# Loading robot for machine tending

## Who needs it and why
Plants that load presses and machining cells by hand want a six-axis robot arm that lifts flat parts out of a machine, turns them and sets them on a conveyor. It is sold ready to bolt down, with its floor stand and a vacuum loading tool.

## Work
- Payload at the tool flange: 60 kg, tool included, centred 150 mm ahead of the flange and 180 mm off its axis
- With our vacuum tool: smooth flat parts about 700 mm wide, up to 20 kg
- Reach from turning axis to wrist centre: at least 1,800 mm
- Speed: at least 90°/s on the three main axes, 220°/s on the wrist axes
- The base must turn a full circle, and still have mechanical end stops

## Fit
- Stand footprint within 1,200 × 1,300 mm; robot foot 300 to 400 mm above the floor
- Tool no wider than 750 mm, for machine doors
- Robot, stand and tool together: 1,150 kg at most
- Robot without stand moves by fork-lift: forks up to 160 × 60 mm, 1,000 mm apart
- Tool flange to ISO 9409-1-100-6-M8

## Supply and surroundings
- Separate cabinet, 400 V three-phase and 24 V; two plugs at most for robot power and data
- Shop air at 6 bar for the tool
- Dust and splashes, IP64

## Safety and service
- ISO 10218-1; no axis drops and no part falls when power or air fails
- The wrist is exchanged on site as one unit
- Every axis can be re-zeroed mechanically after a repair

## Business
- 800 a year
- Production cost aim: €24,000 without cabinet
- We machine, fabricate, paint and assemble in house. Regular suppliers cover moulding, forging, foundry work of all kinds, gears, stampings, springs, electronics and drive components.

# The design

## What 60 kg does to six joints

The payload weighs 60 × 9.81 = 589 N. The worst pose for the shoulder has link arm and forearm level. The load then hangs 850 + 820 + 170 + 150 = 1,990 mm out and gives 1,171 N m. The arm's own parts add about 2,080 N m, an estimate that counts the tool on top of the 60 kg. With the 180 mm offset turned outward, the shoulder holds about 3,300 N m.

At the wrist the lever is √(320² + 180²) = 367 mm, so A4 and A5 each hold 216 N m. A6 holds 589 × 0.18 = 106 N m.

## Layout choices

| Question | Chosen | Alternative, and why it loses |
|---|---|---|
| Holding the shoulder | Reducer and motor alone | A balancer allows a smaller drive, but adds a cylinder, two pivots and a part to maintain |
| Wrist motors | Behind the elbow | At the wrist, their 28 kg would load the shoulder with 28 × 9.81 × 1.67 = 459 N m; behind the elbow it is about 140 N m |
| End stop of A1 | Stop that trails on a ring | A fixed lug takes its own width from the circle, so a full turn is impossible |
| Moving links | Cored aluminium castings | Welded steel boxes need many seams and still need thick machined seats |
| Casting method | Sand | Metal dies for large cored links are hard to pay back on 800 a year |
| Stand | Welded plate | A cast stand needs a large pattern for a shape that flat plate gives |

The cost aim settles the last three rows. It also favours bought reducers and motors.

## Torque and speed, axis by axis

A1 to A3 have cycloidal reducers, whose angular contact bearings are each joint's only bearings. A4 to A6 have strain wave gears of 80 to 1. Belt pulleys of 32 and 40 teeth bring A4 and A5 to 100 to 1.

| Axis | Needed, N m | Reducer rating, N m | Ratio | Motor, N m | Top speed |
|---|---|---|---|---|---|
| A1 | acceleration only | 3,136 | 154 | 32 | 128°/s |
| A2 | 3,300 | 4,900 | 179 | 32 | 102°/s |
| A3 | about 1,100 | 1,568 | 142 | 15 | 128°/s |
| A4 | 216 and a little own weight | 268 | 100 | 4 | 260°/s |
| A5 | 216 and a little own weight | 268 | 100 | 4 | 245°/s |
| A6 | 106 | 153 | 80 | 3 | 322°/s |

A reducer like that of A1 would be overloaded at A2: 3,300 against 3,136 N m. A2 therefore gets wider discs, 28 instead of 18 mm, in a case of the same diameter. To raise that load slowly, its motor gives 3,300 / (178.75 × 0.8) = 23.1 N m.

A1 turns its motor fastest of the two that share a type: 128 / 6 × 154 = 3,285 rpm. At 100 V per 1,000 rpm that is 329 V of back-EMF. A 400 V supply that sags by 10 % gives 360 V, which leaves little for the windings' own losses, so full speed on weak mains is to be tested.

Twelve M12 screws at 60 kN hold the A2 case by friction: 12 × 60 × 0.15 × 125 = 13,500 N m, against a peak of 7,000.

## A full circle that still ends

A 40 mm pin under the column pushes a toothed ring round the base. The ring travels 25° each way before its tooth meets a buffer. The pin touches the tooth 18° from its centre, so A1 stops at 180 − 18 + 25 = 187° each way. Software stops it at 185°. Cast lugs and polyurethane buffers end A2 and A3.

## Three shafts through one forearm

The A6 shaft, 16 mm thick, runs inside the A5 tube, 18/32 mm. That runs inside the A4 tube, which has a 34 mm bore. Each pair keeps 1 mm of air all round. Each shaft is located at the rear and ends in a spline that floats on a stub of the wrist. Twelve M6 screws release the wrist, and the motors and their belts behind the elbow stay in place.

In the fork, mitre gears turn A5 and A6 power sideways, and one belt under each side cover takes it to the wrist axis. The A5 reducer alone locates the swivel sideways. The opposite bearing slides on a steel trunnion, so the two supports can't fight when the aluminium grows warm.

## Pieces and how they are made

| Family | Material | Process, and what it asks of the shape |
|---|---|---|
| Stand plates | S235 | Laser, welded; the pad is ground flat after welding |
| Base | Ductile iron | Sand cast round one core |
| Column, link arm, arm, fork, swivel, side covers | A356 | Sand cast, 3 mm stock on milled faces, drafted walls |
| Drum halves; straps | DC01; S235 | Laser, rolled |
| Wrist housing, neck, cartridges | 6061-T6 | Turned, then drilled |
| Long shafts, A4 hub, trunnion | C45 | Turned; the shafts' splines broached |
| Cross shafts, tool flange, stop pin | 42CrMo4 | Turned |
| Main pinions | 16MnCr5 | Hobbed, case hardened, ground |
| Motor plate, tool beam and arms | 6061-T6 | Laser, drilled |
| Nut bars; trailing stop | S355 | Laser; flame cut |

Reducers, motors with brakes, bearings, belts, mitre gears, seals and vacuum parts are bought.

## Leads, hose and air

One motor plug and one data plug sit on the junction box. Two trunks, 32 and 22 mm thick, loop round the base's pillar inside a drum. The loop rolls as A1 turns. A 34 mm hose carries the leads of A3 to A6 on through the hollow link arm.

The tool has its own hose. Four 80 mm cups at 0.6 bar of vacuum hold 4 × 5,027 mm² × 0.06 = 1,206 N. Non-return valves keep the vacuum for a time when air fails.

## Building and servicing it

The stand is welded and anchored, and the base is bolted on. Column, link arm and arm follow, each on its reducer. The wrist is built outward from the nose. The two loose belts are hung on their pulleys before the motor plate closes the case. Each belt motor slides 5 mm in to take its belt and 2 mm out to tension it, and access holes let the tension be measured. Every axis has a gauge cartridge that finds a notch.

## Check against the brief

| Target | Verdict |
|---|---|
| 60 kg at the flange | Met for holding: A2 uses 72 % of its 4,570 N m drive rating, A5 about 87 % of 260 N m |
| 20 kg parts with the vacuum tool | Met at rest if the catch that the tool still lacks weighs 5 kg at most: the tool leaves 25 kg, as even with its own 11 kg counted at the cups A5 holds (25 + 11) × 9.81 × 0.63 = 222 of 260 N m. The cups' 1,206 N face a weight of 196 N; the grip in fast moves is to be tested |
| Reach 1,800 mm | Met: 350 + 850 + √(820² + 145²) = 2,033 mm |
| 90 and 220°/s | Met by the gearing: slowest are 102 and 245°/s; to be tested under load |
| Full turn with stops | Met for the angle: ±185°, where a full turn takes ±180°. Whether pin, ring and buffers can stop the stretched, loaded arm at 128°/s must be worked out before release, then tested |
| Footprint; foot height | Met: 1,060 × 1,180 mm, within 1,200 × 1,300; 345 mm, within 300 to 400 |
| Tool width | Met without the catch: 660 mm; with it, 750 mm is still to be checked, as the parts alone take about 700 |
| 1,150 kg | Met: 1,026 kg, with stand and tool estimated |
| Fork-lift | Met for size: pockets 190 × 70 mm inside for forks of 160 × 60, 1,000 mm apart; balance to be tested |
| Tool flange | Met: six M8 on a 100 mm circle, 125 mm rim, 63 mm bore, 8 mm pin hole |
| Supply | Met: 400 V, 24 V, 6 bar, two plugs |
| IP64 | To be tested; the drum is open at its top edge, so its cables must stand splashes |
| ISO 10218-1 | To be tested; a safe run for the tool hose is already missed, as it lies on the floor, where people can trip over it |
| Nothing drops | Arm met for holding: the A2 brake holds 32 × 178.75 = 5,720 N m against 3,300; how long the cups keep their vacuum is to be tested. Parts not met: that vacuum leaks away in time, so before release the tool must get a mechanical catch that holds the part without air or power. Still to be worked out: how springs close it round the part's edge while the part lies in the machine, with about (750 − 700) / 2 = 25 mm free on each side, and how it stays shut until the part is set down |
| Wrist as a unit; re-zeroing | Met: twelve M6 screws free it; six axes, each with gauge and notch |
| €24,000 | Not costed: bought parts, castings and our own hours must be added up before release; sand castings, flat plate, shared motors and no balancer serve it |

Trade-offs I accept, all but the dragging hose:
- The A2 motor works whenever the arm is stretched, so its temperature needs a test.
- The long tool uses up moment, which is why 60 kg at the flange becomes 25 kg at the cups.
- A4 and A6 have software limits only.
- Turning A4 also moves A5 and A6, and the controller must correct that.
- The tool hose drags on the floor, and the cell's program must respect its slack. That can't stay: people can trip over it and it can chafe through. A safe run for the hose is thus missed, and before release it must be carried clear of the floor. Still to be worked out: where it hangs from and what takes up its slack, as half a turn of A1 with link arm and forearm level carries the hose's rear bracket 2 × (350 + 850 − 190) = 2,020 mm across. The model doesn't have either change yet: it still lacks the tool's catch and still has the hose on the floor.
- The aluminium castings need chills where heavy sections lie far from the risers.

design.py (build123d, millimetres) builds the pieces and their assembly, and ends with product, the parts list, where each made piece names the folder of its shop programs. Its other words: bodies: what moves as one, the first standing still; joins: how the copies of a body hold; joints: a tree, each at 0 in the pose drawn; couples: gears, screws, belts and cables; followers: pushed along until they touch; cables: drawn only; order: each copy with the way it comes from, and how far; show: about six seconds of the product at work; stands: false if it is held, hung or bolted down; mounted: what a wall, door or bench holds; pushed: stays until it is moved on; yearly: how many are made in a year; spec: the ratings, loads, sizes and flows of such a product; drives: what moves each axis; tools: tool points with their payload; tolerances: datums, sizes and fits that matter, by piece. Part 1 of 6:

FILE: design.py
"""Six-axis loading robot for 60 kg, on its pedestal, with a vacuum loading tool."""
import functools
import math
from bisect import bisect
from collections import namedtuple
from itertools import accumulate

from build123d import *


# ---------------------------------------------------------------- axes
SHOULDER_X, SHOULDER_Z = 350, 815
LINK_LENGTH, ELBOW_OFFSET, WRIST_X, FLANGE_X = 850, 145, 820, 170
POSE = dict(A1=120, A2=-133, A3=154, A4=0, A5=-21, A6=0)
RANGE = dict(A1=(-185, 185), A2=(-135, 35), A3=(-120, 158), A4=(-350, 350), A5=(-119, 119), A6=(-350, 350))
SPEED = dict(A1=128, A2=102, A3=128, A4=260, A5=245, A6=322)
# The gauges meet their notches at A1 0, A2 -90, A3 90, A4 0, A5 50 and A6 0

# ---------------------------------------------------------------- fits and standard parts
STOCK, DRAFT, LEAST_DRAFT, PRINT = 3, 2, 1.2, 50  # castings: machining stock, drafts, length of a core print
PLAY, PRESS, EDGE = 0.04, 0.01, 0.5  # off a pilot's diameter, interference of a bearing ring, lead-in chamfer and edge break
CLOSE = 0.02  # play of a pilot that centres a gear, and of a bearing ring or hub that slides or is bonded
Metric = namedtuple("Metric", "pitch core clear head key sink")
METRIC = {3: Metric(0.5, 2.5, 3.4, 5.5, 2.5, 6.5), 4: Metric(0.7, 3.3, 4.5, 7, 3, 8), 5: Metric(0.8, 4.2, 5.5, 8.5, 4, 10),
          6: Metric(1, 5, 6.6, 10, 5, 11), 8: Metric(1.25, 6.8, 9, 13, 6, 15), 10: Metric(1.5, 8.5, 11, 16, 8, 18), 12: Metric(1.75, 10.2, 13.5, 18, 10, 20),
          16: Metric(2, 14, 17.5, 24, 14, 26), 20: Metric(2.5, 17.5, 22, 30, 17, 36)}  # ISO 261, ISO 273, ISO 4762
BEARING = {"6002": (15, 32, 9), "6004": (20, 42, 12), "6201": (12, 32, 10), "6805": (25, 37, 7), "6901": (12, 24, 6), "61905": (25, 42, 9),
           "61906": (30, 47, 9), "61909": (45, 68, 12), "61818": (90, 115, 13), "HK1216": (12, 18, 16), "crossed": (100, 150, 20)}
Key = namedtuple("Key", "width height length depth")
SHAFT_KEY, PINION_KEY = Key(4, 4, 12, 2.5), Key(6, 6, 28, 3.5)  # DIN 6885-1
TUBE_KEY = Key(5, 3, 12, 1.9)  # a low key of DIN 6885-3 that spares the tubes' walls; their hubs are ordered with this keyway
SET_SCREW = (4, 5)  # ISO 4026
BUFFER_D, BUFFER_H, A1_BUFFER_H, BUFFER_STUD = 50, 35, 80, (10, 12)
SEAL = (40, 62, 7)  # DIN 3760
A4_SEAL, NECK_SEAL, TUBE_SEAL, CROSS_SEAL, SWIVEL_SEAL, A6_SEAL = (45, 62, 7), (32, 42, 7), (15, 22, 5), (12, 24, 7), (90, 110, 8), (25, 35, 7)
SHIM_T, CIRCLIP, A4_CIRCLIP = 1, (19, 24, 1.2), (42.5, 52, 1.75)  # DIN 988, picked in steps of 0.05 at assembly; DIN 471 for shafts of 20 and 45
CASE_WASHER = (13, 24, 2.5)  # ISO 7089, 300 HV
WASHER = {8: (8.4, 15, 1.6), 12: (13, 26, 4), 16: (17, 34, 4.5)}  # hardened, and so wide that they press the light alloy with 155 MPa at most
CLAMP_COLLAR, COLLAR_SCREW, COLLAR_SLIT, COLLAR_GRIP = (16, 34, 13), (5, 16), 1.5, 4.5
GAUGE_REACH, LONG_GAUGE_REACH, GAUGE_GAP, NOTCH_D, NOTCH_L, NOTCH_DEPTH = 19, 28, 1.5, 6, 8, 1.5  # from a gauge's seat to its notch
GAUGE_FLANGE_L, GAUGE_FLANGE_W, GAUGE_FLANGE_T, GAUGE_FIXING = 36, 18, 4, ([0], (-13, 13))
PLUG_M, PLUG_PITCH, GREASE_M, GREASE_PITCH = 16, 1.5, 8, 1  # DIN 906, DIN 908
LUG_T, LUG_SPOT = 1, 32
LOCK_WASHER = (6.4, 11, 0.7)  # DIN 6798, pressed flat and without its teeth
CLAMP_L, CLAMP_W, CLAMP_H, CLAMP_PITCH = 71, 30, 58, 52  # DIN 3015-1, group 5
SQUEEZE = 0.6  # of a rubber plug in its hole, a side
# Shoulder screw, ISO 7379
SHOULDER_SCREW_D = 6  # shoulder diameter, h8
SHOULDER_SCREW_L = 10  # shoulder length, +0.25 / 0
SHOULDER_SCREW_M = 5  # thread, major diameter
SHOULDER_SCREW_PITCH = 0.8  # thread pitch
SHOULDER_SCREW_B = 9.5  # thread length below the shoulder, neck included
SHOULDER_SCREW_NECK = 3.86  # neck diameter between thread and shoulder
SHOULDER_SCREW_NECKW = 2.4  # neck length, without thread
SHOULDER_SCREW_RELIEF = 2  # grinding relief under the head, where the shoulder doesn't guide
SHOULDER_SCREW_HEAD = 10  # head diameter
SHOULDER_SCREW_K = 4.5  # head height
SHOULDER_SCREW_HEX = 3  # hexagon socket, across flats
SHOULDER_SCREW_SOCKET = 2.4  # socket depth

# ---------------------------------------------------------------- motors
Motor = namedtuple("Motor", "flange body corner length spigot pcd screw plate cap gap journal shaft reach bore plugs")
MAIN_MOTOR = Motor(190, 176, 95, 335, 180, 215, 12, 14, 60, 116, 45, 40, 20, 20, -1)  # IEC 60072 flange FF215
A3_MOTOR = MAIN_MOTOR._replace(body=166, corner=90, length=272, gap=100, plugs=1)
BELT_MOTOR = Motor(130, 120, 64, 202, 110, 145, 8, 12, 42, 66, 30, 19, 60, 0, 0)
A6_MOTOR = BELT_MOTOR._replace(shaft=CLAMP_COLLAR[0], reach=15, bore=12)
SPIGOT_DEPTH, MOTOR_BORE_DEPTH, PLUG_LENGTH = 4, 36, 62

# ---------------------------------------------------------------- main reducers
Reducer = namedtuple("Reducer", "case length case_pcd carrier carrier_pcd screw spread pinion wheel wall notch dowel disc journal pilot")
Dowel = namedtuple("Dowel", "d length r angle")  # bears on the flanks of a radial slot in the carrier, whose pilot centres it
A1_REDUCER = Reducer(284, 130, 250, 240, 210, 16, 30, 18, 63, 38, None, Dowel(16, 32, 72, 180), 18, 28, 6)
A2_REDUCER = A1_REDUCER._replace(length=140, pinion=16, wheel=65, notch=90, disc=28, journal=35, pilot=16)  # the heavy size: it holds the stretched arm without a balancer
A3_REDUCER = Reducer(240, 120, 204, 204, 160, 12, 20, 17, 55, 78, 0, Dowel(10, 24, 66, 170), 18, 28, 6)
MODULE, BACKLASH, GEAR_FACE = 1.5, 0.1, 16
PINS, PIN_D, THROW, DISC_RELIEF = 44, 10, 1.5, 0.1
CARRIER_FRONT, CARRIER_REAR, MAIN_BEARING_W, CASE_SETBACK, CASE_FLOOR = 36, 22, 18, 10, 23
ECCENTRIC_D, REDUCER_BORE = 42, 36
CARRIER_PILOT, CASE_GRIP, CASE_SCREWS = 8, 27, 12
WASHER_ROOM, CARRIER_SUNK, CASE_PIN, CASE_NOTCH_Z = 1, 21, Key(10, 13, 12, 13), 29  # the notch's height above the pilot
O_RING_CORD, WRIST_CORD, CORD_GROOVE = 3, 2, (1.5, 2.8)

# ---------------------------------------------------------------- pedestal
TOP_W, TOP_L, TOP_T = 830, 1010, 25
PAD_T = TOP_T - 0.4  # ground flat after welding
HAND_HOLE_D = 300  # to the oil drain of A1
FOOT_W, FOOT_IN, FOOT_OUT, FOOT_T = 1060, 310, 590, 20
WEB_X, WEB_H, WEB_T, WEB_TOE, ARCH_H = 365, 275, 12, 560, 90
WEB_SEAMS = (0, WEB_H)
GUSSET_Y, GUSSET_TOE, CROSS_PLATE_Y = 440, 520, -300  # the rear bays stay open, as the way to that drain
ANCHOR_X, ANCHOR_Y = (-485, 130, 485), 535
TOP_BOLT = (-65, -330)
TOP_Z = FOOT_T + WEB_H
BASE_Z = TOP_Z + TOP_T + PAD_T

# ---------------------------------------------------------------- base
BASE_R, BASE_T, BOLT_PCD, BOLT_SPREAD, LOBE_R = 290, 36, 610, 8, 36
BOLT_SEAT_L, BOLT_SEAT_W, BOLT_SEAT_R = 130, 38, 10
DRUM_R, DRUM_T, DRUM_TOP, DRUM_SEAM, DRUM_HOLE, RIM_H, RIM_T = 268, 2, 447, 0.7, 11, 26, 18
DRUM_SCREW_ANGLES, DRUM_NOTCH, DRUM_NOTCH_H = (-80, -40, 40, 80), (3, 27), 150
STRAP_ANGLE, STRAP_T, STRAP_Z, STRAP_ROWS, STRAP_HOLE = 108, 4, (348, 428), (363, 413), 8
PILLAR_R, PILLAR_TOP_R, PILLAR_TOP, PILLAR_WALL = 186, 173, 366, 19
A1_FACE = 477
A1_STOP_R, A1_STOP_ANGLE, A1_STOP_Z, STOP_PIN_D, STOP_PIN_IN, STOP_PIN_OUT = 192, 270, 396, 40, 50, 30
RING_D, RING_T, RING_PLAY, RING_FLANK, RING_TRAVEL, RING_REACH = 320, 80, 1.2, 24, 25, 212
HOLD_DOWN_PCD = 310  # three screw heads under the column keep the trailing stop down, with 1 of play
MAST_Y, MAST_W = 158, 30  # bears the notch of A1
CONSOLE_X, CONSOLE_T, CONSOLE_W, CONSOLE_H, BOX_Z = 304, 12, 270, 220, 140
BOX_W, BOX_H, BOX_DEPTH, BOX_WALL, LID_T = 260, 148, 90, 6, 4
GASKET_T, LID_GAP = 2, 1.4  # washers in the gasket stop the lid
BOX_CABLE_X, BOX_CABLE_D = 70, 66
BOARD_W, BOARD_H, BOARD_T, BOARD_R, BOARD_X, BOARD_INSET, STANDOFF_H = 130, 100, 1.6, 3, -40, 5, 12
DATA_SOCKET, RESOLVER_SOCKETS = (10, -38), [(x, 36) for x in range(-50, 51, 20)]
X30_W, X30_H, X30_HOLES = 36, 92, (32, 103)  # heavy-duty connector, size 16B
X31_HOLES = 28

# ---------------------------------------------------------------- column; outlines are circles (x, z or y, radius) joined by tangents
PLATE_Z, PLATE_R, PLATE_T = 455, 285, 20
SHOULDER_R, COLUMN_R, COLUMN_FAR, COLUMN_WALL, WELL_R = 167, 235, -134, 14, 152
COLUMN_SIDE = [(-300, 462, 0), (228, 462, 0), (SHOULDER_X, SHOULDER_Z, SHOULDER_R), (-300, 558, 0)]
COLUMN_PLAN = [(560, COLUMN_FAR + 40, 40), (560, 62, 40), (0, 0, COLUMN_R), (-38, 0, 200), (140, COLUMN_FAR - 66, -66)]
COLUMN_ROOM = [(-280, 490, 8), (225, 497, 15), (345, 627, 15), (SHOULDER_X, SHOULDER_Z, -164), (170, 851, 15), (-280, 543, 8)]
A2_FACE, RECESS_R, FILLER_PAD = -15, 132, 26
RESERVOIR_X, RESERVOIR_D, RESERVOIR_H, RESERVOIR_WALL = -125, 48, 93, 1.5
SLOT_X, SLOT_W, SLOT_TOP = -180, 110, 565
TRUNK_X, TRUNK_Y, TRUNK_D, LOOP_R, LOOP_Z, LOOP_FOLD = -244, (-12, 17), (32, 22), 244, 238, 265  # the power leads and the resolver leads, each bundled in a sleeve
SLOT_PLATE_T, SLOT_GROMMET_D, SLOT_FIXING = 3, 66, ((-310, -200), (-68, 68))
COVER_X, COVER_FRONT, COVER_Y, COVER_TOP, COVER_T = -335, -242, (-110, 135), 592, 2
LEDGE_Z = (COVER_TOP - 24, COVER_TOP + 3)  # as cast
TONGUE, TONGUE_Y = [(-326, 445, 10), (-150, 445, 10), (-150, 469, 10), (-326, 469, 10)], (-125, 180)
LUG_X, LUG_Y, LUG_Z, LUG_W, LUG_ROOTS = 75, 262, (588, 640), 56, (-130, 185)
LUG_CORE_W, LUG_CORE_Y, LUG_CORE_Z = 32, (-214, -110), (570, 658)  # the two long lugs on the far side are hollow behind their threads
POCKET_W, POCKET_H, POCKET_L, POCKET_T, POCKET_Y, POCKET_Z = 200, 80, 260, 5, 500, 702
BRACKET_W, BRACKET_H, BRACKET_T, BRACKET_WEB_X, BRACKET_WEB_T = 210, 100, 15, 38, 12
A2_STOP_R, A2_STOP_Y, OVERRUN = 200, -172, 1  # A2 and A3 meet their buffers so many degrees past their ranges
A2_ABUTMENT_ROOT = 68  # how far the abutment of those buffers reaches into the column
A2_LEADS = ((12, -3), (7, 9))  # diameter, and height in their grommet

# ---------------------------------------------------------------- link arm; rows are x, z from, z to, y from, y to, fullness
LINK_PARTING, LINK_WALL = -280, 16
LINK_ROWS = [(0, -166, 166, -352, -200, 4.6), (140, -152, 152, -353, -204, 4.6), (280, -141, 141, -354, -209, 4.6), (425, -134, 134, -353, -213, 4.6),
             (570, -129, 129, -351, -215, 4.6), (710, -130, 130, -346, -215, 4.6), (850, -142, 142, -340, -215, 4.6)]
Hub = namedtuple("Hub", "x r room outer")
LOWER_HUB, UPPER_HUB = Hub(0, 174, 148, -360), Hub(LINK_LENGTH, 150, 125, -360)
LINK_LUG_R, LINK_LUG_Y, LINK_LUG_CORNER, LINK_LUG_ANGLES = 200, -150, 28, ((-13, 25), (243, 255))
A3_STOP_R, A3_STOP_Y, A3_ABUTMENT_T = 187, -186, 36
HUB_COVER_T, GROMMET_D = 2, 44

# ---------------------------------------------------------------- arm
A3_FACE, A3_CLOCK, ELBOW_R, ELBOW_FAR, ARM_HALF, ARM_WALL = -45, 240, 150, -155, 84, 10
ARM_ROWS = [(-190, 66, 218, -76, 76, 5), (-50, 60, 228, -81, 81, 5), (70, 60, 232, -82, 82, 4.6), (180, 60, 232, -83, 83, 3.8),
            (280, 58, 233, -86, 86, 2.7), (375, 55, 235, -91, 91, 2)]
WEB_ROWS = [(0, -146, 180, -73, 73, 7), (75, -124, 180, -72, 72, 6), (150, -72, 180, -70, 70, 5), (225, -14, 180, -68, 68, 4),
            (300, 44, 180, -63, 63, 3), (350, 78, 180, -55, 55, 2.4)]
ARM_ROOM_X, ELBOW_RING, GALLERY_Y = (-154, 335), (112, 190), (-33, -2)
GALLERY_SIDE = [(0, 0, ELBOW_R - 13), (150, -50, 10), (150, 140, 10), (-140, 140, 10), (-140, -50, 10)]
NOSE_X, NOSE_R, NOSE_BORE, NOSE_PCD = 372, 90, 146, 165
BACK_X, CASE_HALF, CASE_WALL, CASE_FLOOR_X, SCOOP_R = -225, 80, 16, -176, 178
CASE_SIDE = [(-260, 63, 0), (-60, 63, 0), (-52, 160, 30), (-112, 181, 48), (-260, 234, 0)]
CASE_ROOM = [(-190, 97, 14), (-84, 97, 14), (-58, 160, 14), (-112, 181, 28), (-190, 195, 14)]
A4_MOTOR_Y, A5_MOTOR_Z, MOTOR_PLATE_T = 179.9, -149.9, 15  # centre distances of the belts AT5-540 and AT5-480
MOTOR_TRAVEL, MOTOR_SLOT, NUT_BAR_W, NUT_BAR_L, NUT_BAR_T = (-5, 2), 11, 18, 118, 8  # a belt motor slides in to take its belt and out to tension it
KEEPER_Y, KEEPER_SLOT = 36, 7  # two shoulder screws keep each nut bar on the plate when its motor is off
RETAINER_D, RETAINER_PCD, RETAINER_T = 94, 82, 2
ACCESS_X, ACCESS_D = -160, 50
A5_ACCESS_X, A5_ACCESS_Z, A5_ACCESS_D = -202, -120, 32  # to see the A5 belt and measure its tension
ARM_LUG_ANGLE, ARM_LUG_Y, ARM_LUG_ROOT, ARM_LUG_R = 19, -205, -60, 32
ARM_LUG_CORE_AT, ARM_LUG_CORE_Y, ARM_LUG_CORE_R = (160, 184), (-120, -40), 15  # that lug is hollow where its root backs it
HARNESS_IN, HARNESS_OUT = (268, 98), (212, 66)
SPOUT_Z, SPOUT_D, SPOUT_L, CLIP_W, CLIP_T = 32, 44, 62, 9, 0.8
HOSE_X, HOSE_Y, HOSE_Z, HOSE_D, HOSE_PAD_Z = (180, -190), -40, 305, 34, 240
HOSE_BRACKET_W, HOSE_BRACKET_H, HOSE_BRACKET_FOOT, HOSE_BRACKET_T, TINE_R = 76, 120, 50, 4, 8

# ---------------------------------------------------------------- wrist; x runs along the forearm from the elbow
SPLINE_X, SPLINE_D, SPLINE_W, SPLINE_PCD, CUP_L, BOSS_D, BOSS_PCD, A4_BORE = 344, 135, 17, 120, 29, 64, 50, 34  # strain wave cup set, size 40
NOSE_PILOT, MAIN_BEARING_X, HOUSING_END, COVER_END, CLAMP_GAP, COLLAR_D, HUB_PCD = 152, 378, 401, 428, 0.2, 116, 80
A4_GAUGE_X, A4_GAUGE_ANGLE = 414, 240
A4_INPUT_BEARINGS, A4_GENERATOR_X, A5_STUB_BEARING_X, INPUT_COVER_X, INPUT_COVER_WALL, GREASE_PCD = (285, 307), 322, 336, 312, 12, 95
WAVE_FLANGE, WAVE_FLANGE_T, WAVE_PCD, WAVE_BODY, WAVE_LENGTH = 152, 10, 140, 128, 27  # flat strain wave unit, size 40
WAVE_OUTPUT, WAVE_OUTPUT_Z, WAVE_OUTPUT_PCD, WAVE_OUTPUT_SCREWS, WAVE_PILOT = 104, 32, 72, 12, 3
A6_SEAT, A6_BODY, A6_LENGTH, A6_PCD, A6_PILOT, A6_OUTPUT, A6_OUTPUT_X, A6_OUTPUT_PCD = 108, 118, 41, 106, 90, 90, 154, 76  # size 32
NECK_X, NECK_D, FORK_X, FORK_PILOT, FORK_PILOT_L, FORK_PCD, FORK_BORE = 430, 154, 470, 104, 9, 132, 98
CROSS_X, THROAT_X, CHEEK_IN, CHEEK_BOSS, CHEEK_SEAT, CHEEK_OUT = 551, 692, 64, 52, 68, 78
THROAT_W, THROAT_CAP_W, THROAT_CAP_T, THROAT_GAP, THROAT_FIXING, FORK_PLUG_X = 116, 114, 6, 1.6, ((-45, 45), (-45, 45)), 625
FORK_ROWS = [(467, -81, 81, -82, 82, 2), (510, -81, 81, -92, 92, 2.25), (560, -82, 82, -98, 98, 2.55), (625, -84, 84, -101, 101, 2.9),
             (690, -87, 87, -103, 103, 3.3), (755, -90, 90, -105, 105, 3.8), (WRIST_X, -91, 91, -106, 106, 4.2)]
SWIVEL_R, SWIVEL_HALF, SWIVEL_ROOM, SWIVEL_WALL_Y, SWIVEL_NOSE, A6_BEARING_X = 74, 50, 104, 24, 84, 60
SWIVEL_BEARING_Y, SWIVEL_RING_D, SWIVEL_RING_PCD, SWIVEL_RING_T = 44, 142, 129, 4
CARTRIDGE_D, CARTRIDGE_FLANGE, CARTRIDGE_PCD, CROSS_BEARINGS, A5_INPUT_BEARINGS = 66, 90, 77, (48, 68), (-10, 18)
SIDE_COVER_T, SIDE_COVER_BOSS, SIDE_COVER_PCD, BELT_ROOM, BELT_ROOM_DEPTH = 28, 30, 92, 29, 23
SIDE_COVER_FOOT, SIDE_COVER_TOP = (54, 81), (46, 62)
ROLLER_D, ROLLER_H, ROLLER_X, ROLLER_Y, ROLLER_THROW, ROLLER_GRIP = 28, 20, (CROSS_X - WRIST_X) / 2, 19.6, 4.5, 12.5
CAP_D, CAP_T = 90, 3
PULLEY_LID_D, PULLEY_LID_T, PULLEY_LID_PCD, PULLEY_WINDOW = 112, 2, 44, 32
HOLDER_ANGLE, HOLDER_SEAT, HOLDER_BACK, HOLDER_T, HOLDER_FIXING, A6_GAUGE_X = 45, 55, 72, 16, (89, 99), 161  # bears the gauge of A6
EAR_R, EAR_ANGLE = 94, -50
FLANGE_D, FLANGE_PCD, FLANGE_BORE, FLANGE_PIN = 125, 100, 63, 8  # ISO 9409-1-100-6-M8
Mitre = namedtuple("Mitre", "module teeth face front back hub")
LARGE_MITRE, SMALL_MITRE, MITRE_BACKLASH = Mitre(2, 30, 10, 26, 45, 38), Mitre(1.5, 24, 7.5, 14.5, 30, 22), 0.08
TUBE_MITRE = LARGE_MITRE._replace(back=50, hub=42)
BELT_PITCH, BELT_LAND, BELT_BACK, BELT_TOOTH = 5, 0.6, 0.9, 1.2  # AT5
MOTOR_TEETH, TUBE_TEETH, WRIST_TEETH, BELT_W = 32, 40, 30, 16
A4_BELT_X, A5_BELT_X, WRIST_BELT_Y, CROSS_SHAFT_END = -189, -212, 89, 98
A4_BEARING_X, A5_BEARINGS_X = -172, (-199, 491)
# Three greased involute splines plug the wrist's stub shafts into the arm's long shafts, so the wrist comes off with its twelve screws
Coupling = namedtuple("Coupling", "module teeth pilot lead start")
A4_COUPLING, A5_COUPLING, A6_COUPLING = Coupling(1, 37, 40, 2, 243), Coupling(0.5, 46, 25, 2, 204), Coupling(0.5, 20, 12, 1, 168)
TEETH_L, RUN_OUT, PILOT_L, CHIP_ROOM, COUPLING_BACKLASH = 14, 10, 8, 4, 0.04
A6_BEARINGS_X = (A5_COUPLING.start, 514)

# ---------------------------------------------------------------- tool; x runs forward from the flange
ADAPTER_D, ADAPTER_L = 118, 70
BEAM_W, BEAM_H, BEAM_T = 660, 150, 15
TOOL_ARM_Y, TOOL_ARM_Z, TOOL_ARM_L, TOOL_ARM_W = 285, -22, 290, 80
TOOL_GUSSET_L, TOOL_GUSSET_H, TOOL_GUSSET_T = 170, 55, 10
EJECTOR_X, EJECTOR_L, EJECTOR_W, EJECTOR_H, EJECTOR_PITCH = 315, 110, 60, 35, 80
MANIFOLD_L, MANIFOLD_W, MANIFOLD_H, MANIFOLD_Y, MANIFOLD_Z, MANIFOLD_PITCH, OUTLET_Y = 68, 44, 40, 84, -50, 28, 10
BAR_L, BAR_W, BAR_X, CUP_X = 270, 64, 390, (405, 495)
DUCT_L, DUCT_W, DUCT_Y, DUCT_Z, DUCT_INSET = 240, 40, 200, 50, 22
END_DUCT_L, END_DUCT_Y, END_DUCT_Z = 100, 305, -22
SIGNAL_BOX_L, SIGNAL_BOX_W, SIGNAL_BOX_H, SIGNAL_BOX_Y, SIGNAL_BOX_Z, SIGNAL_PITCH = 70, 30, 20, 200, 5, 16
CUP_STEM, FITTING_H, FITTING_L, PORT_Y, PORT_DEPTH = 18, 9, 18, 18, 10


# ================================================================ places
def facing(origin, way, x_dir=None):
    """A place whose z points along way, which is upright or level."""
    return Plane(origin, x_dir or ((1, 0, 0) if abs(way[2]) == 1 else (0, 0, 1)), way).location


UP, DOWN, NEAR, FAR, AHEAD, BEHIND = (0, 0, 1), (0, 0, -1), (0, 1, 0), (0, -1, 0), (1, 0, 0), (-1, 0, 0)
HERE, FLIP = Location(), Rot(180, 0, 0)
ON_FLOOR = (Align.CENTER, Align.CENTER, Align.MIN)


def up(z):
    return Pos(0, 0, z)


def polar(r, angle):
    return r * math.cos(math.radians(angle)), r * math.sin(math.radians(angle))


def evenly(count, first=0):
    return [first + k * 360 / count for k in range(count)]


def ring(at, pcd, angles):
    return [at * Pos(*polar(pcd / 2, a)) for a in angles]


def grid(at, xs, ys):
    return [at * Pos(x, y) for x in xs for y in ys]


def both(size):
    return -size, size


def radial(r, angle, z):
    return facing((*polar(r, angle), z), (*polar(1, angle), 0))


def lean(height, draft=DRAFT):
    return abs(height) * math.tan(math.radians(draft))


# Each link's frame: x forward, y toward the near side, where the motors of A2 and A3 stand.
COLUMN = up(BASE_Z) * Rot(0, 0, 180)
BASE = COLUMN * Rot(0, 0, POSE["A1"])
LINK = COLUMN * Pos(SHOULDER_X, 0, SHOULDER_Z) * Rot(0, POSE["A2"], 0)
ARM = LINK * Pos(LINK_LENGTH, 0, 0) * Rot(0, POSE["A3"], 0)
FORK = ARM * up(ELBOW_OFFSET) * Rot(POSE["A4"], 0, 0)
SWIVEL = FORK * Pos(WRIST_X, 0, 0) * Rot(0, POSE["A5"], 0)
TOOL = SWIVEL * Pos(FLANGE_X, 0, 0) * Rot(POSE["A6"], 0, 0)
# Main joints, in the link that bears the motor: on the carrier's face, z toward the motor.
JOINT_1 = up(A1_FACE) * Rot(0, 0, 180)
JOINT_2 = facing((SHOULDER_X, A2_FACE, SHOULDER_Z), NEAR)
JOINT_3 = facing((0, A3_FACE, 0), NEAR) * Rot(0, 0, 90 - A3_CLOCK)
# Where each reducer's case seats on the other link, z toward the reducer.
SEAT_1 = up(A1_FACE - A1_REDUCER.length)
SEAT_2 = facing((0, A2_FACE - A2_REDUCER.length, 0), NEAR)
SEAT_3 = facing((LINK_LENGTH, A3_FACE - A3_REDUCER.length, 0), NEAR)
ALONG = facing((0, 0, 0), AHEAD)
SHAFT_LINE = up(ELBOW_OFFSET) * ALONG
CROSS_NEAR, CROSS_FAR, WRIST_NEAR, WRIST_FAR = (facing((x, 0, 0), way) for x in (CROSS_X, WRIST_X) for way in (NEAR, FAR))
CONSOLE = facing((-CONSOLE_X, 0, BOX_Z), BEHIND, FAR)

# ================================================================ holes and seats; each place lies on the face, z out of the metal
Holes = namedtuple("Holes", "places d depth through thread thread_depth sink sink_depth above reamed pitch", defaults=(False, 0, 0, 0, 0, 0, False, 0))
Seat = namedtuple("Seat", "at d depth rough above fit", defaults=(0, 0, False))  # rough: the hole that is there already


def tapped(places, m, depth, through=False, spot=0, above=0):
    return Holes(places, METRIC[m].core, depth if through else depth + 3 * METRIC[m].pitch, through, m, depth, spot, 0, above)


def clear(places, m, depth, sunk=None, above=0):
    return Holes(places, METRIC[m].clear, depth, True, sink=0 if sunk is None else METRIC[m].sink, sink_depth=sunk or 0, above=above)


def on_washers(holes, washer):
    return holes._replace(sink=washer[1] + WASHER_ROOM)


def heads(frame, holes, lift=0):
    """Where the screws of these holes bear."""
    return [frame * at * up(lift - holes.sink_depth) for at in holes.places]


def carrier_angles(gear):
    return [post + a for post in evenly(3, 60) for a in (-gear.spread, 0, gear.spread)]


def carrier_holes(joint, gear):
    return on_washers(clear(ring(joint * up(gear.wall), gear.carrier_pcd, carrier_angles(gear)), gear.screw, gear.wall, sunk=CARRIER_SUNK), WASHER[gear.screw])


def carrier_dowel_hole(joint, gear):
    return Holes([at * FLIP for at in ring(joint, 2 * gear.dowel.r, [gear.dowel.angle])], gear.dowel.d, gear.dowel.length / 2 + 1, reamed=True)


def motor_holes(face, motor, depth, through=False):
    return tapped(ring(face, motor.pcd, evenly(4, 45)), motor.screw, depth, through)


def motor_seats(joint, gear):
    """Face, spigot and seal seat of a main motor."""
    face = joint * up(gear.wall)
    return [Seat(face, 2 * RECESS_R - 16, 0, above=STOCK), Seat(face, MAIN_MOTOR.spigot, SPIGOT_DEPTH, fit=True),
            Seat(face * up(-SPIGOT_DEPTH), SEAL[1], SEAL[2], fit=True)]


def carrier_seats(joint, gear):
    return [Seat(joint * FLIP * up(CARRIER_PILOT), gear.carrier, CARRIER_PILOT, fit=True), Seat(joint * FLIP, SEAL[0] + 6, gear.wall - 10)]


def case_holes(seat, gear):
    """In the light alloy of the link arm the heads bear on washers."""
    holes = clear(ring(seat * FLIP * up(CASE_GRIP), gear.case_pcd, evenly(CASE_SCREWS)), 12, CASE_GRIP, sunk=0, above=2)
    return holes if gear == A1_REDUCER else on_washers(holes, CASE_WASHER)


def case_pin_hole(seat, gear):
    return Holes(ring(seat, gear.case_pcd, [180 / CASE_SCREWS]), CASE_PIN.width, CASE_PIN.depth, reamed=True)


def case_seat(seat, gear):
    return Seat(seat * up(gear.pilot), gear.case, gear.pilot, fit=True)


def oil_hole(at, length, thread_depth, **more):
    return Holes([at], PLUG_M - PLUG_PITCH, length, True, PLUG_M, thread_depth, pitch=PLUG_PITCH, **more)


def drain_hole(seat, gear):
    return oil_hole(seat * FLIP * Pos(gear.case_pcd / 2 - 30, 0, CASE_GRIP), CASE_GRIP, CASE_GRIP, sink=26, above=2)


def gauge_hole(at, wall, above):
    return tapped([at], 8, 9, spot=22, above=above)._replace(depth=wall, through=True)


def flanged_gauge_holes(at, wall, above):
    """The spot face with the bore for the spigot, and the threads of the flange's screws."""
    return Holes([at], 8, wall, True, sink=GAUGE_FLANGE_L + 2, above=above, reamed=True), tapped(grid(at, *GAUGE_FIXING), 4, 10)


def notch_hole(at):
    return Holes([at], NOTCH_D, NOTCH_L + 1, reamed=True)


# A stop's buffers lie across the radius r at these (angle, offset of the abutment's face); the frame's z is the way the abutment is drawn from the sand.
Stop = namedtuple("Stop", "frame r faces draft")


def buffer_threads(stop):
    places = [stop.frame * Rot(0, 0, angle) * Pos(stop.r, offset) * Rot(math.copysign(90 - stop.draft, offset), 0, 0) for angle, offset in stop.faces]
    return tapped(places, BUFFER_STUD[0], BUFFER_STUD[1] + 2)


A2_REACH, A3_REACH = LINK_LUG_CORNER - lean(A2_STOP_Y - LINK_PARTING) + BUFFER_H, ARM_LUG_R - lean(A3_STOP_Y - ARM_LUG_ROOT) + BUFFER_H
A3_STOP_ANGLE = 180 + ARM_LUG_ANGLE - 1 - RANGE["A3"][1] - OVERRUN
A1_STOP = Stop(up(A1_STOP_Z), A1_STOP_R, [(A1_STOP_ANGLE + side * (RING_TRAVEL + RING_FLANK), side * A1_BUFFER_H / 2) for side in both(1)], LEAST_DRAFT)
A2_STOP = Stop(facing((SHOULDER_X, A2_STOP_Y, SHOULDER_Z), FAR, AHEAD), A2_STOP_R,
               [(LINK_LUG_ANGLES[0][1] - RANGE["A2"][0] + OVERRUN, A2_REACH), (LINK_LUG_ANGLES[1][0] - RANGE["A2"][1] - OVERRUN, -A2_REACH)], DRAFT)
A3_STOP = Stop(facing((LINK_LENGTH, A3_STOP_Y, 0), NEAR, BEHIND), A3_STOP_R, [(side * A3_STOP_ANGLE, -side * A3_REACH) for side in both(1)], DRAFT)
A2_ABUTMENT = A2_STOP.frame * Pos(*polar(A2_STOP_R, sum(angle for angle, _ in A2_STOP.faces) / 2))
A1_STOP_THREADS, A2_STOP_THREADS, A3_STOP_THREADS = map(buffer_threads, (A1_STOP, A2_STOP, A3_STOP))

TOP_THREAD = tapped([Pos(*TOP_BOLT, TOP_T)], 16, TOP_T, True)  # for a lifting eye; a bolt closes it
FOOT_ANGLES = [lobe + a for lobe in evenly(3) for a in both(BOLT_SPREAD)]
FOOT_HOLES = clear(ring(up(BASE_T), BOLT_PCD, FOOT_ANGLES), 20, BASE_T, sunk=4)
BOLT_SEATS = [Rot(0, 0, lobe) * Pos(polar(BOLT_PCD / 2, BOLT_SPREAD)[0], 0, BASE_T - FOOT_HOLES.sink_depth) for lobe in evenly(3)]
FOOT_PINS = Holes(ring(FLIP, BOLT_PCD, (120, 240)), 16, 22, reamed=True)
FOOT_PIN_HOLE, FOOT_SLOT = FOOT_PINS._replace(places=FOOT_PINS.places[:1]), Key(FOOT_PINS.d, FOOT_PINS.depth, 24, FOOT_PINS.depth)
FOOT_SLOT_FLOOR = FOOT_PINS.places[1] * up(-FOOT_SLOT.depth) * Rot(0, 0, 90)  # the second pin only clocks the base
PAD_THREADS = tapped(ring(up(PAD_T), BOLT_PCD, FOOT_ANGLES), 20, PAD_T, True)
PAD_PINS = Holes(ring(up(PAD_T), BOLT_PCD, (120, 240)), 16, PAD_T, True, reamed=True)
DRUM_THREADS = tapped([radial(DRUM_R - DRUM_T, half + a, BASE_T + RIM_H / 2) for half in (0, 180) for a in DRUM_SCREW_ANGLES], 8, RIM_T + 1, True)
RING_TRACK = Seat(up(PILLAR_TOP), RING_D + 6, 0, A1_REDUCER.case + 12, STOCK)
STRAP_THREADS = tapped([radial(DRUM_R - DRUM_T, a - math.copysign(90, a), z) for a in DRUM_SCREW_ANGLES for z in STRAP_ROWS], 6, STRAP_T + 0.5, True)
A1_GAUGE, A1_GAUGE_THREADS = flanged_gauge_holes(Pos(CONSOLE_T / 2 - CONSOLE_X, MAST_Y, PLATE_Z + PLATE_T - 1) * Rot(0, 0, 90), PLATE_T - 1, 3)
MAST_TOP = A1_GAUGE.places[0].position.Z - LONG_GAUGE_REACH - BOX_Z
A1_NOTCH = notch_hole(facing((-MAST_Y, MAST_TOP, CONSOLE_T / 2), NEAR, (-MAST_Y, 0, CONSOLE_X - CONSOLE_T / 2)))
BOX_MOUTH = up(BOX_DEPTH + STOCK)
BOX_FIXING = (both(75), both(52))
CONSOLE_FACE, CONSOLE_FIXING = CONSOLE * up(-CONSOLE_T), ((-96, -32, 32, 96), [BASE_T / 2 - 2 - BOX_Z])
HEEL_THREADS = tapped(grid(CONSOLE_FACE, *CONSOLE_FIXING), 8, 17)
CONSOLE_THREADS = tapped(grid(up(CONSOLE_T), *BOX_FIXING), 6, CONSOLE_T, True)
BOX_HOLES = clear(grid(up(BOX_WALL), *BOX_FIXING), 6, BOX_WALL, sunk=0, above=2)
BOX_EARTH = Pos(45, -47, BOX_WALL)
BOX_EARTH_HOLE = clear([BOX_EARTH], 6, BOX_WALL, sunk=0, above=2)._replace(sink=LUG_SPOT)
CONSOLE_EARTH = tapped([BOX_EARTH * up(CONSOLE_T - BOX_WALL)], 6, CONSOLE_T, True)
BOX_PASSAGE = Seat(Pos(BOX_CABLE_X, 0, BOX_WALL + 2), BOX_CABLE_D, BOX_WALL + 2.5)
BOARD_FIXING = (both(BOARD_W / 2 - BOARD_INSET), both(BOARD_H / 2 - BOARD_INSET))
STANDOFF_THREADS = tapped(grid(Pos(BOARD_X, 0, BOX_WALL), *BOARD_FIXING), 3, BOX_WALL, True, spot=11, above=2)
LID_FIXING = (both(BOX_W / 2 - 11), both(BOX_H / 2 - 11))
LID_THREADS = tapped(grid(up(BOX_DEPTH), *LID_FIXING), 5, 14)
X30_THREADS = tapped(grid(Pos(BOX_CABLE_X, 0, LID_T), both(X30_HOLES[0] / 2), both(X30_HOLES[1] / 2)), 4, LID_T, True)
X31_PLACE = Pos(BOARD_X, 0, LID_T)
X31_THREADS = tapped(grid(X31_PLACE, both(X31_HOLES / 2), both(X31_HOLES / 2)), 4, LID_T, True)
ROTOR_THREAD = tapped([up(MOTOR_BORE_DEPTH - MAIN_MOTOR.reach) * FLIP], 6, 13)

LUG_THREADS = {way: tapped([facing((x, way[1] * LUG_Y, z), way) for x in both(LUG_X) for z in LUG_Z], 16, 29) for way in (NEAR, FAR)}
COVER_THREADS = tapped(grid(up(COVER_TOP - COVER_T), [COVER_FRONT - 10], (-50, 75)), 6, 13, spot=15)
STOP_PIN_SOCKET = Seat(facing((*polar(A1_STOP_R, A1_STOP_ANGLE - 180), PLATE_Z), DOWN), STOP_PIN_D, STOP_PIN_IN, fit=True)
STOP_PIN_THREAD = tapped([STOP_PIN_SOCKET.at * up(-STOP_PIN_IN)], 12, 27)
HOLD_DOWN_THREADS = tapped(ring(up(PLATE_Z) * FLIP, HOLD_DOWN_PCD, evenly(3)), 8, 19)
SLOT_THREADS = tapped(grid(up(PLATE_Z) * FLIP, *SLOT_FIXING), 6, 12)
COLUMN_CLAMP = Pos(-296, 0, sum(TONGUE[2][1:])) * Rot(LEAST_DRAFT, 0, 0) * Pos(0, -92)
ARM_CLAMP = Pos(-195, 0, CASE_SIDE[0][1]) * Rot(LEAST_DRAFT, 0, 0) * Pos(0, 165) * FLIP * Rot(0, 0, 90)
COLUMN_CLAMP_THREADS = tapped(grid(COLUMN_CLAMP, both(CLAMP_PITCH / 2), [0]), 6, 14)
ARM_CLAMP_THREADS = tapped(grid(ARM_CLAMP, both(CLAMP_PITCH / 2), [0]), 6, CASE_WALL, True)
A2_GAUGE = gauge_hole(Pos(SHOULDER_X, SEAT_2.position.Y + A2_REDUCER.pilot + CASE_NOTCH_Z, SHOULDER_Z + A2_REDUCER.case / 2 + GAUGE_REACH), 16, 4)
FILLER_FACE = Pos(SHOULDER_X, -2, SHOULDER_Z + SHOULDER_R + 1)
A1_FILLER = oil_hole(facing((-WELL_R - 12, 0, A1_FACE + 18), BEHIND), WELL_R - 8, 14)
A1_RISER = oil_hole(Pos(RESERVOIR_X, 0, A1_FACE + A1_REDUCER.wall), 18, 14, sink=28, above=STOCK)._replace(through=False)  # meets the filler's passage
A2_FILLER = oil_hole(FILLER_FACE, SHOULDER_R - 15, 16)
A2_LEAD_PASSAGE = Seat(facing((150, 210, 715), NEAR), 34, 32)

HUB_FACES = {hub: facing((hub.x, hub.outer, 0), FAR) for hub in (LOWER_HUB, UPPER_HUB)}
HUB_COVER_THREADS = {hub: tapped(ring(at, 2 * hub.room + 26, evenly(6)), 6, 13) for hub, at in HUB_FACES.items()}
LINK_EARTH = tapped([SEAT_2 * FLIP * Pos(-60, 0, CASE_GRIP)], 6, 17, spot=LUG_SPOT, above=2)

NOSE_FACE, BACK_FACE = SHAFT_LINE * up(NOSE_X), facing((BACK_X, 0, ELBOW_OFFSET), BEHIND)
A3_GAUGE = gauge_hole(facing((-A3_REDUCER.case / 2 - GAUGE_REACH, SEAT_3.position.Y + A3_REDUCER.pilot + CASE_NOTCH_Z, 0), BEHIND), 15, 8)
A3_FILLER = oil_hole(JOINT_3 * radial(ELBOW_R, 0, 55), ELBOW_R - 15, 16)
NOSE_SEAT = Seat(NOSE_FACE, NOSE_PILOT, 10, NOSE_BORE, fit=True)
NOSE_THREADS = tapped(ring(NOSE_FACE, NOSE_PCD, evenly(12, 15)), 6, 18)
RETAINER_FACE = BACK_FACE * up(BACK_X - A4_BEARING_X)
A4_BEARING_SEAT = Seat(RETAINER_FACE, BEARING["61909"][1] + CLOSE, BEARING["61909"][2], 58, fit=True)
RETAINER_SEAT = Seat(RETAINER_FACE, RETAINER_D + 4, 0, A4_BEARING_SEAT.rough, A4_BEARING_X - CASE_FLOOR_X)
RETAINER_THREADS = tapped(ring(RETAINER_FACE, RETAINER_PCD, evenly(4, 45)), 5, 11)
WRIST_MOTORS = {"A4": Pos(0, A4_MOTOR_Y), "A5": Pos(A5_MOTOR_Z, 0) * Rot(0, 0, 90), "A6": HERE}
PLATE_FIXING = [(x, y) for x in both(71) for y in (90, 235)] + [(71, -55), (-75, -71), (-205, -71), (-205, 71)]
BACK_THREADS = tapped([BACK_FACE * Pos(*p) for p in PLATE_FIXING], 6, 15)
PLATE_HOLES = clear([Pos(*p, MOTOR_PLATE_T) for p in PLATE_FIXING], 6, MOTOR_PLATE_T, sunk=7)
PLATE_PINS = ((0, -71), (71, 160))
BACK_PINS = Holes([BACK_FACE * Pos(*p) for p in PLATE_PINS], 6, 11, reamed=True)
PLATE_PIN_HOLES = Holes([Pos(*p, MOTOR_PLATE_T) for p in PLATE_PINS], 6, MOTOR_PLATE_T, True, reamed=True)
PLATE_THREADS = motor_holes(up(MOTOR_PLATE_T), A6_MOTOR, MOTOR_PLATE_T, True)
MOTOR_SCREW_OFFSETS = both(polar(BELT_MOTOR.pcd / 2, 45)[0])
NUT_BAR_THREADS = tapped(grid(up(NUT_BAR_T), [0], MOTOR_SCREW_OFFSETS), BELT_MOTOR.screw, NUT_BAR_T, True)
MOTOR_SLOTS = [WRIST_MOTORS[axis] * Pos(0, sum(MOTOR_TRAVEL) / 2) for axis in ("A4", "A5")]
KEEPER_THREADS = tapped([p * FLIP for at in MOTOR_SLOTS for p in grid(at, MOTOR_SCREW_OFFSETS, both(KEEPER_Y))], SHOULDER_SCREW_M, MOTOR_PLATE_T, True)
PLATE_SEAT = Seat(up(MOTOR_PLATE_T), BELT_MOTOR.spigot, MOTOR_PLATE_T + 0.5, BELT_MOTOR.spigot - 4, fit=True)
CASE_END = A4_MOTOR_Y + CASE_HALF
ACCESS_HOLE = Seat(facing((ACCESS_X, CASE_END, ELBOW_OFFSET + 4), NEAR), ACCESS_D, CASE_WALL + 2)
A5_ACCESS_HOLE = Seat(facing((A5_ACCESS_X, -CASE_HALF, ELBOW_OFFSET + A5_ACCESS_Z), FAR), A5_ACCESS_D, CASE_WALL + 2)
HARNESS_HOLES = {way: Seat(facing((x, way[1] * (ARM_HALF + 6), z), way), GROMMET_D, 48) for way, (x, z) in ((FAR, HARNESS_IN), (NEAR, HARNESS_OUT))}
HOSE_BRACKETS = [Pos(x, 0, HOSE_PAD_Z) * Rot(DRAFT, 0, 0) * Pos(0, HOSE_Y) for x in HOSE_X]
HOSE_FIXING = ([32], both(20))
HOSE_THREADS = tapped([p for at in HOSE_BRACKETS for p in grid(at, *HOSE_FIXING)], 6, 14)

MAIN_BEARING_END, NECK_START, PILOT_END = MAIN_BEARING_X + BEARING["crossed"][2], MAIN_BEARING_X + 15, FORK_X + FORK_PILOT_L
HOUSING_HOLES = clear(ring(up(HOUSING_END), NOSE_PCD, evenly(12, 15)), 6, HOUSING_END - NOSE_X)
HOUSING_THREADS = tapped(ring(up(SPLINE_X) * FLIP, SPLINE_PCD, evenly(12)), 6, 15)
INPUT_COVER_HOLES = clear(ring(up(INPUT_COVER_X) * FLIP, SPLINE_PCD, evenly(12)), 6, SPLINE_X - SPLINE_W - INPUT_COVER_X)
GREASE_PORTS = Holes(ring(up(INPUT_COVER_X) * FLIP, GREASE_PCD, evenly(2, 15)), GREASE_M - GREASE_PITCH, INPUT_COVER_WALL, True, GREASE_M, INPUT_COVER_WALL, pitch=GREASE_PITCH)
HOUSING_COVER_THREADS = tapped(ring(up(HOUSING_END), NOSE_PCD, evenly(3, 60)), 5, 12)
BEARING_COVER_HOLES = [clear(ring(up(COVER_END), NOSE_PCD, angles), m, COVER_END - HOUSING_END, sunk=7) for m, angles in ((6, evenly(12, 15)), (5, evenly(3, 60)))]
A4_GAUGE, A4_GAUGE_THREADS = flanged_gauge_holes(radial(COLLAR_D / 2 + LONG_GAUGE_REACH, 0, A4_GAUGE_X), LONG_GAUGE_REACH, 4)

A4_NOTCH = notch_hole(radial(COLLAR_D / 2, A4_GAUGE_ANGLE, A4_GAUGE_X))
A4_HUB_HOLES = clear(ring(up(SPLINE_X + CUP_L + 9), BOSS_PCD, evenly(8)), 8, 9)
A4_HUB_THREADS = tapped(ring(up(NECK_START - 1), HUB_PCD, evenly(8, 22.5)), 8, 22, True)
NECK_OUTPUT_HOLES = on_washers(clear(ring(up(PILOT_END), HUB_PCD, evenly(8, 22.5)), 8, PILOT_END - NECK_START, sunk=61), WASHER[8])
NECK_FORK_HOLES = clear(ring(up(NECK_X) * FLIP, FORK_PCD, evenly(8)), 8, FORK_X - NECK_X, sunk=16)
FORK_FACE = ALONG * up(FORK_X) * FLIP
FORK_SEAT = Seat(FORK_FACE, FORK_PILOT, FORK_PILOT_L + 1, FORK_BORE, fit=True)
FORK_OIL_HOLES = [oil_hole(facing((FORK_PLUG_X, 0, way[2] * 84), way), 38, 16) for way in (UP, DOWN)]
FORK_THREADS = tapped(ring(FORK_FACE, FORK_PCD, evenly(8)), 8, 19)
THROAT = ALONG * up(THROAT_X)
THROAT_THREADS = tapped(grid(THROAT, both(70), [0]), 6, 12)
THROAT_CAP_THREADS = tapped(grid(THROAT, *THROAT_FIXING), 6, 15)
CHEEKS = {way: facing((WRIST_X, way[1] * CHEEK_OUT, 0), way, AHEAD) for way in (NEAR, FAR)}
ROLLER_THREADS = {way: tapped(grid(at, [ROLLER_X - ROLLER_THROW], both(ROLLER_Y)), 6, 15) for way, at in CHEEKS.items()}
EAR = CHEEKS[NEAR] * Pos(*polar(EAR_R, -EAR_ANGLE))
FORK_GAUGE = tapped([EAR], 8, CHEEK_OUT - CHEEK_IN, True)


def cheek_seats(cross, wrist):
    return [Seat(cross * up(CHEEK_OUT), CARTRIDGE_FLANGE + 1, WAVE_FLANGE_T), Seat(cross * up(CHEEK_SEAT), CARTRIDGE_D, 33, fit=True),
            Seat(wrist * up(CHEEK_OUT), WAVE_FLANGE + 1, WAVE_FLANGE_T, WAVE_BODY - 8), Seat(wrist * up(CHEEK_SEAT), WAVE_BODY, 17, WAVE_BODY - 8, fit=True)]


def cheek_threads(cross, wrist):
    return [tapped(ring(cross * up(CHEEK_SEAT), CARTRIDGE_PCD, CARTRIDGE_ANGLES), 5, 14),
            tapped(ring(wrist * up(CHEEK_SEAT), WAVE_PCD, evenly(12)), 5, CHEEK_SEAT - CHEEK_BOSS, True)]


def cheek_reliefs(cross):  # room for the tips of the cap screws, which take the whole thread of the cartridge
    return Holes(ring(cross * up(CHEEK_SEAT), CARTRIDGE_PCD, CAP_ANGLES), METRIC[5].clear, 2)


CAP_ANGLES, CARTRIDGE_ANGLES = (-20, 20, 160, 200), (-60, 60, 120, 240)
CARTRIDGE_HOLES = clear(ring(up(CHEEK_OUT), CARTRIDGE_PCD, CARTRIDGE_ANGLES), 5, WAVE_FLANGE_T, sunk=5.5)
CARTRIDGE_THREADS = tapped(ring(up(CHEEK_OUT), CARTRIDGE_PCD, CAP_ANGLES), 5, WAVE_FLANGE_T, True)
TRUNNION_HOLES = clear(ring(up(CHEEK_OUT), WAVE_PCD, evenly(12)), 5, WAVE_FLANGE_T, sunk=5.5)
TRUNNION_THREADS = tapped(ring(up(CHEEK_OUT), SIDE_COVER_PCD, evenly(6, 30)), 5, 11)
SIDE_COVER_HOLES = clear(ring(up(SIDE_COVER_BOSS), SIDE_COVER_PCD, evenly(6)), 5, SIDE_COVER_BOSS, sunk=8)
PULLEY_LID_THREADS = tapped(ring(up(SIDE_COVER_BOSS), SIDE_COVER_PCD, evenly(6, 30)) + ring(up(SIDE_COVER_BOSS), PULLEY_LID_PCD, evenly(6)), 4, 10)
PULLEY_WINDOW_SEAT = Seat(up(SIDE_COVER_BOSS), PULLEY_WINDOW, SIDE_COVER_BOSS - BELT_ROOM_DEPTH + 1)
CAP_PLACE = Pos(CROSS_X - WRIST_X, 0, SIDE_COVER_T) * Rot(0, 0, 90)
CAP_HOLES = clear(ring(CAP_PLACE, CARTRIDGE_PCD, CAP_ANGLES), 5, SIDE_COVER_T)
SWIVEL_NEAR, SWIVEL_FAR, SWIVEL_FACE = facing((0, 0, 0), NEAR), facing((0, 0, 0), FAR), ALONG * up(A6_SEAT)
A5_OUTPUT_Y = CHEEK_SEAT - WAVE_OUTPUT_Z
SWIVEL_OUTPUT_SEAT = Seat(SWIVEL_NEAR * up(A5_OUTPUT_Y + WAVE_PILOT), WAVE_OUTPUT, WAVE_PILOT, fit=True)
# A steel ring clamps the outer ring of the swivel bearing, which stands proud of its seat, and holds it when the warm light alloy has outgrown it
SWIVEL_RING_SEAT = Seat(SWIVEL_FAR * up(SWIVEL_BEARING_Y - CLAMP_GAP), 2 * SWIVEL_R + 2, 0, SWIVEL_ROOM, SWIVEL_HALF - SWIVEL_BEARING_Y + CLAMP_GAP)
SWIVEL_RING_THREADS = tapped(ring(SWIVEL_RING_SEAT.at, SWIVEL_RING_PCD, evenly(12, 15)), 4, 10)
SWIVEL_BEARING_SEAT = Seat(SWIVEL_RING_SEAT.at, BEARING["61818"][1] - 3 * PRESS, BEARING["61818"][2] - CLAMP_GAP, SWIVEL_ROOM, fit=True)
SWIVEL_SEAL_SEAT = Seat(SWIVEL_BEARING_SEAT.at * up(-SWIVEL_BEARING_SEAT.depth), SWIVEL_SEAL[1], SWIVEL_SEAL[2] + 0.5, SWIVEL_ROOM, fit=True)
SWIVEL_HOLES = on_washers(clear(ring(SWIVEL_FAR * up(-SWIVEL_WALL_Y), WAVE_OUTPUT_PCD, evenly(WAVE_OUTPUT_SCREWS, 15)), 8, 15, sunk=5), WASHER[8])
SWIVEL_NOSE_SEATS = [Seat(SWIVEL_FACE, A6_PILOT, 5, fit=True), Seat(SWIVEL_FACE * up(-5), 39, 57),
                     Seat(SWIVEL_FACE * up(-5), BEARING["6004"][1] + CLOSE, A6_SEAT - A6_BEARING_X - 5, 39, fit=True)]
SWIVEL_THREADS = tapped(ring(SWIVEL_FACE, A6_PCD, evenly(8, 22.5)), 5, 13)
SWIVEL_OIL_HOLES = [oil_hole(facing((0, 0, way[2] * SWIVEL_R), way), 25, 14) for way in (UP, DOWN)]
HOLDER_THREADS = tapped([ALONG * radial(HOLDER_SEAT, HOLDER_ANGLE, x) for x in HOLDER_FIXING], 5, 15)
HOLDER_HOLES = clear([facing((x, HOLDER_BACK, HOLDER_T / 2), NEAR) for x in HOLDER_FIXING], 5, HOLDER_BACK - HOLDER_SEAT)
A6_GAUGE = tapped([facing((A6_GAUGE_X, FLANGE_D / 2 + GAUGE_REACH, HOLDER_T / 2), NEAR)], 8, GAUGE_REACH - 2, True)
A5_NOTCH, A6_NOTCH = notch_hole(facing((EAR_R, A6_BODY / 2, 0), NEAR, AHEAD)), notch_hole(radial(FLANGE_D / 2, HOLDER_ANGLE, A6_GAUGE_X))
FLANGE_HOLES = clear(ring(up(FLANGE_X), A6_OUTPUT_PCD, evenly(6)), 6, FLANGE_X - A6_OUTPUT_X, sunk=7)
FLANGE_THREADS = tapped(ring(up(FLANGE_X), FLANGE_PCD, evenly(6, 30)), 8, 19, True)
FLANGE_PIN_HOLE = Holes(ring(up(FLANGE_X), FLANGE_PCD, [0]), FLANGE_PIN, 9, reamed=True)
ADAPTER_HOLES = clear(ring(FLIP, FLANGE_PCD, evenly(6, 30)), 8, ADAPTER_L)
ADAPTER_PIN_HOLE = Holes(ring(FLIP, FLANGE_PCD, [0]), FLANGE_PIN, 9, reamed=True)
DUCTS = {DUCT_L: [Pos(DUCT_Z, y) * FLIP for y in both(DUCT_Y)], END_DUCT_L: [Pos(END_DUCT_Z, y) * FLIP * Rot(0, 0, 90) for y in both(END_DUCT_Y)]}
DUCT_THREADS = tapped([p for length, places in DUCTS.items() for at in places for p in grid(at, [0], both(length / 2 - DUCT_INSET))], 6, BEAM_T, True)
SIGNAL_BOX, SIGNAL_BOX_FIXING = Pos(SIGNAL_BOX_Z, -SIGNAL_BOX_Y) * FLIP, ([0], both(SIGNAL_BOX_L / 2 - 6))
SIGNAL_BOX_THREADS = tapped(grid(SIGNAL_BOX, *SIGNAL_BOX_FIXING), 5, BEAM_T, True)
MANIFOLD_THREADS = tapped(grid(FLIP, [0], both(MANIFOLD_PITCH / 2)), 6, 13)
MANIFOLD_HOLES = clear(grid(Pos(MANIFOLD_Z, -MANIFOLD_Y, BEAM_T), [0], both(MANIFOLD_PITCH / 2)), 6, BEAM_T)
BEAM_HOLES = clear(ring(FLIP, FLANGE_PCD, evenly(6, 30)), 8, BEAM_T)
EJECTOR_FIXING = [Pos(side * EJECTOR_PITCH / 2, side * 20) for side in both(1)]
TOOL_ARM_THREADS = tapped([Pos(EJECTOR_X - ADAPTER_L - BEAM_T, 0, BEAM_T) * at for at in EJECTOR_FIXING], 8, BEAM_T, True)
BAR_HOLES = clear([Pos(EJECTOR_X - BAR_X, 0, BEAM_T) * at for at in EJECTOR_FIXING], 8, BEAM_T)
CUP_THREADS = tapped(grid(Pos(-BAR_X, 0, BEAM_T), CUP_X, [0]), 12, BEAM_T, True)

# ================================================================ turned pieces: where they start, then (diameter, up to) outside and inside
Turned = namedtuple("Turned", "start outside inside keys key groove", defaults=((), (), SHAFT_KEY, None))  # groove: an O-ring's, as (the bore that it seals, z)


def mouth_of(coupling):
    return coupling.start + TEETH_L + RUN_OUT + PILOT_L


def spline_steps(c, end):
    """A stub shaft's teeth, the neck in which the hob runs out, and the pilot that bears the long shaft."""
    return [(c.module * (c.teeth + 2), c.start + TEETH_L), (c.module * (c.teeth - 3), c.start + TEETH_L + RUN_OUT), (c.pilot - PLAY, end)]


# Each long shaft is located at its rear end, and floats on its stub shaft.
A4_TUBE = Turned(A5_BEARINGS_X[0], [(45 + PRESS, A4_BEARING_X + BEARING["61909"][2] + SHIM_T), (48, mouth_of(A4_COUPLING))],
                 [(37 + CLOSE, A5_BEARINGS_X[0] + BEARING["6805"][2]), (A4_BORE, mouth_of(A4_COUPLING))], (-182,), TUBE_KEY)
A5_TUBE = Turned(-222, [(25 + PRESS, A4_TUBE.inside[0][1]), (32, mouth_of(A5_COUPLING))], [(18, mouth_of(A5_COUPLING))], (-209,), TUBE_KEY)
A6_SHAFT = Turned(-256, [(A6_MOTOR.bore - CLOSE, BACK_X - MOTOR_PLATE_T + A6_MOTOR.reach), (16, mouth_of(A6_COUPLING))], keys=(-247,))
A4_INPUT_ENDS = [x + BEARING["61909"][2] for x in A4_INPUT_BEARINGS]
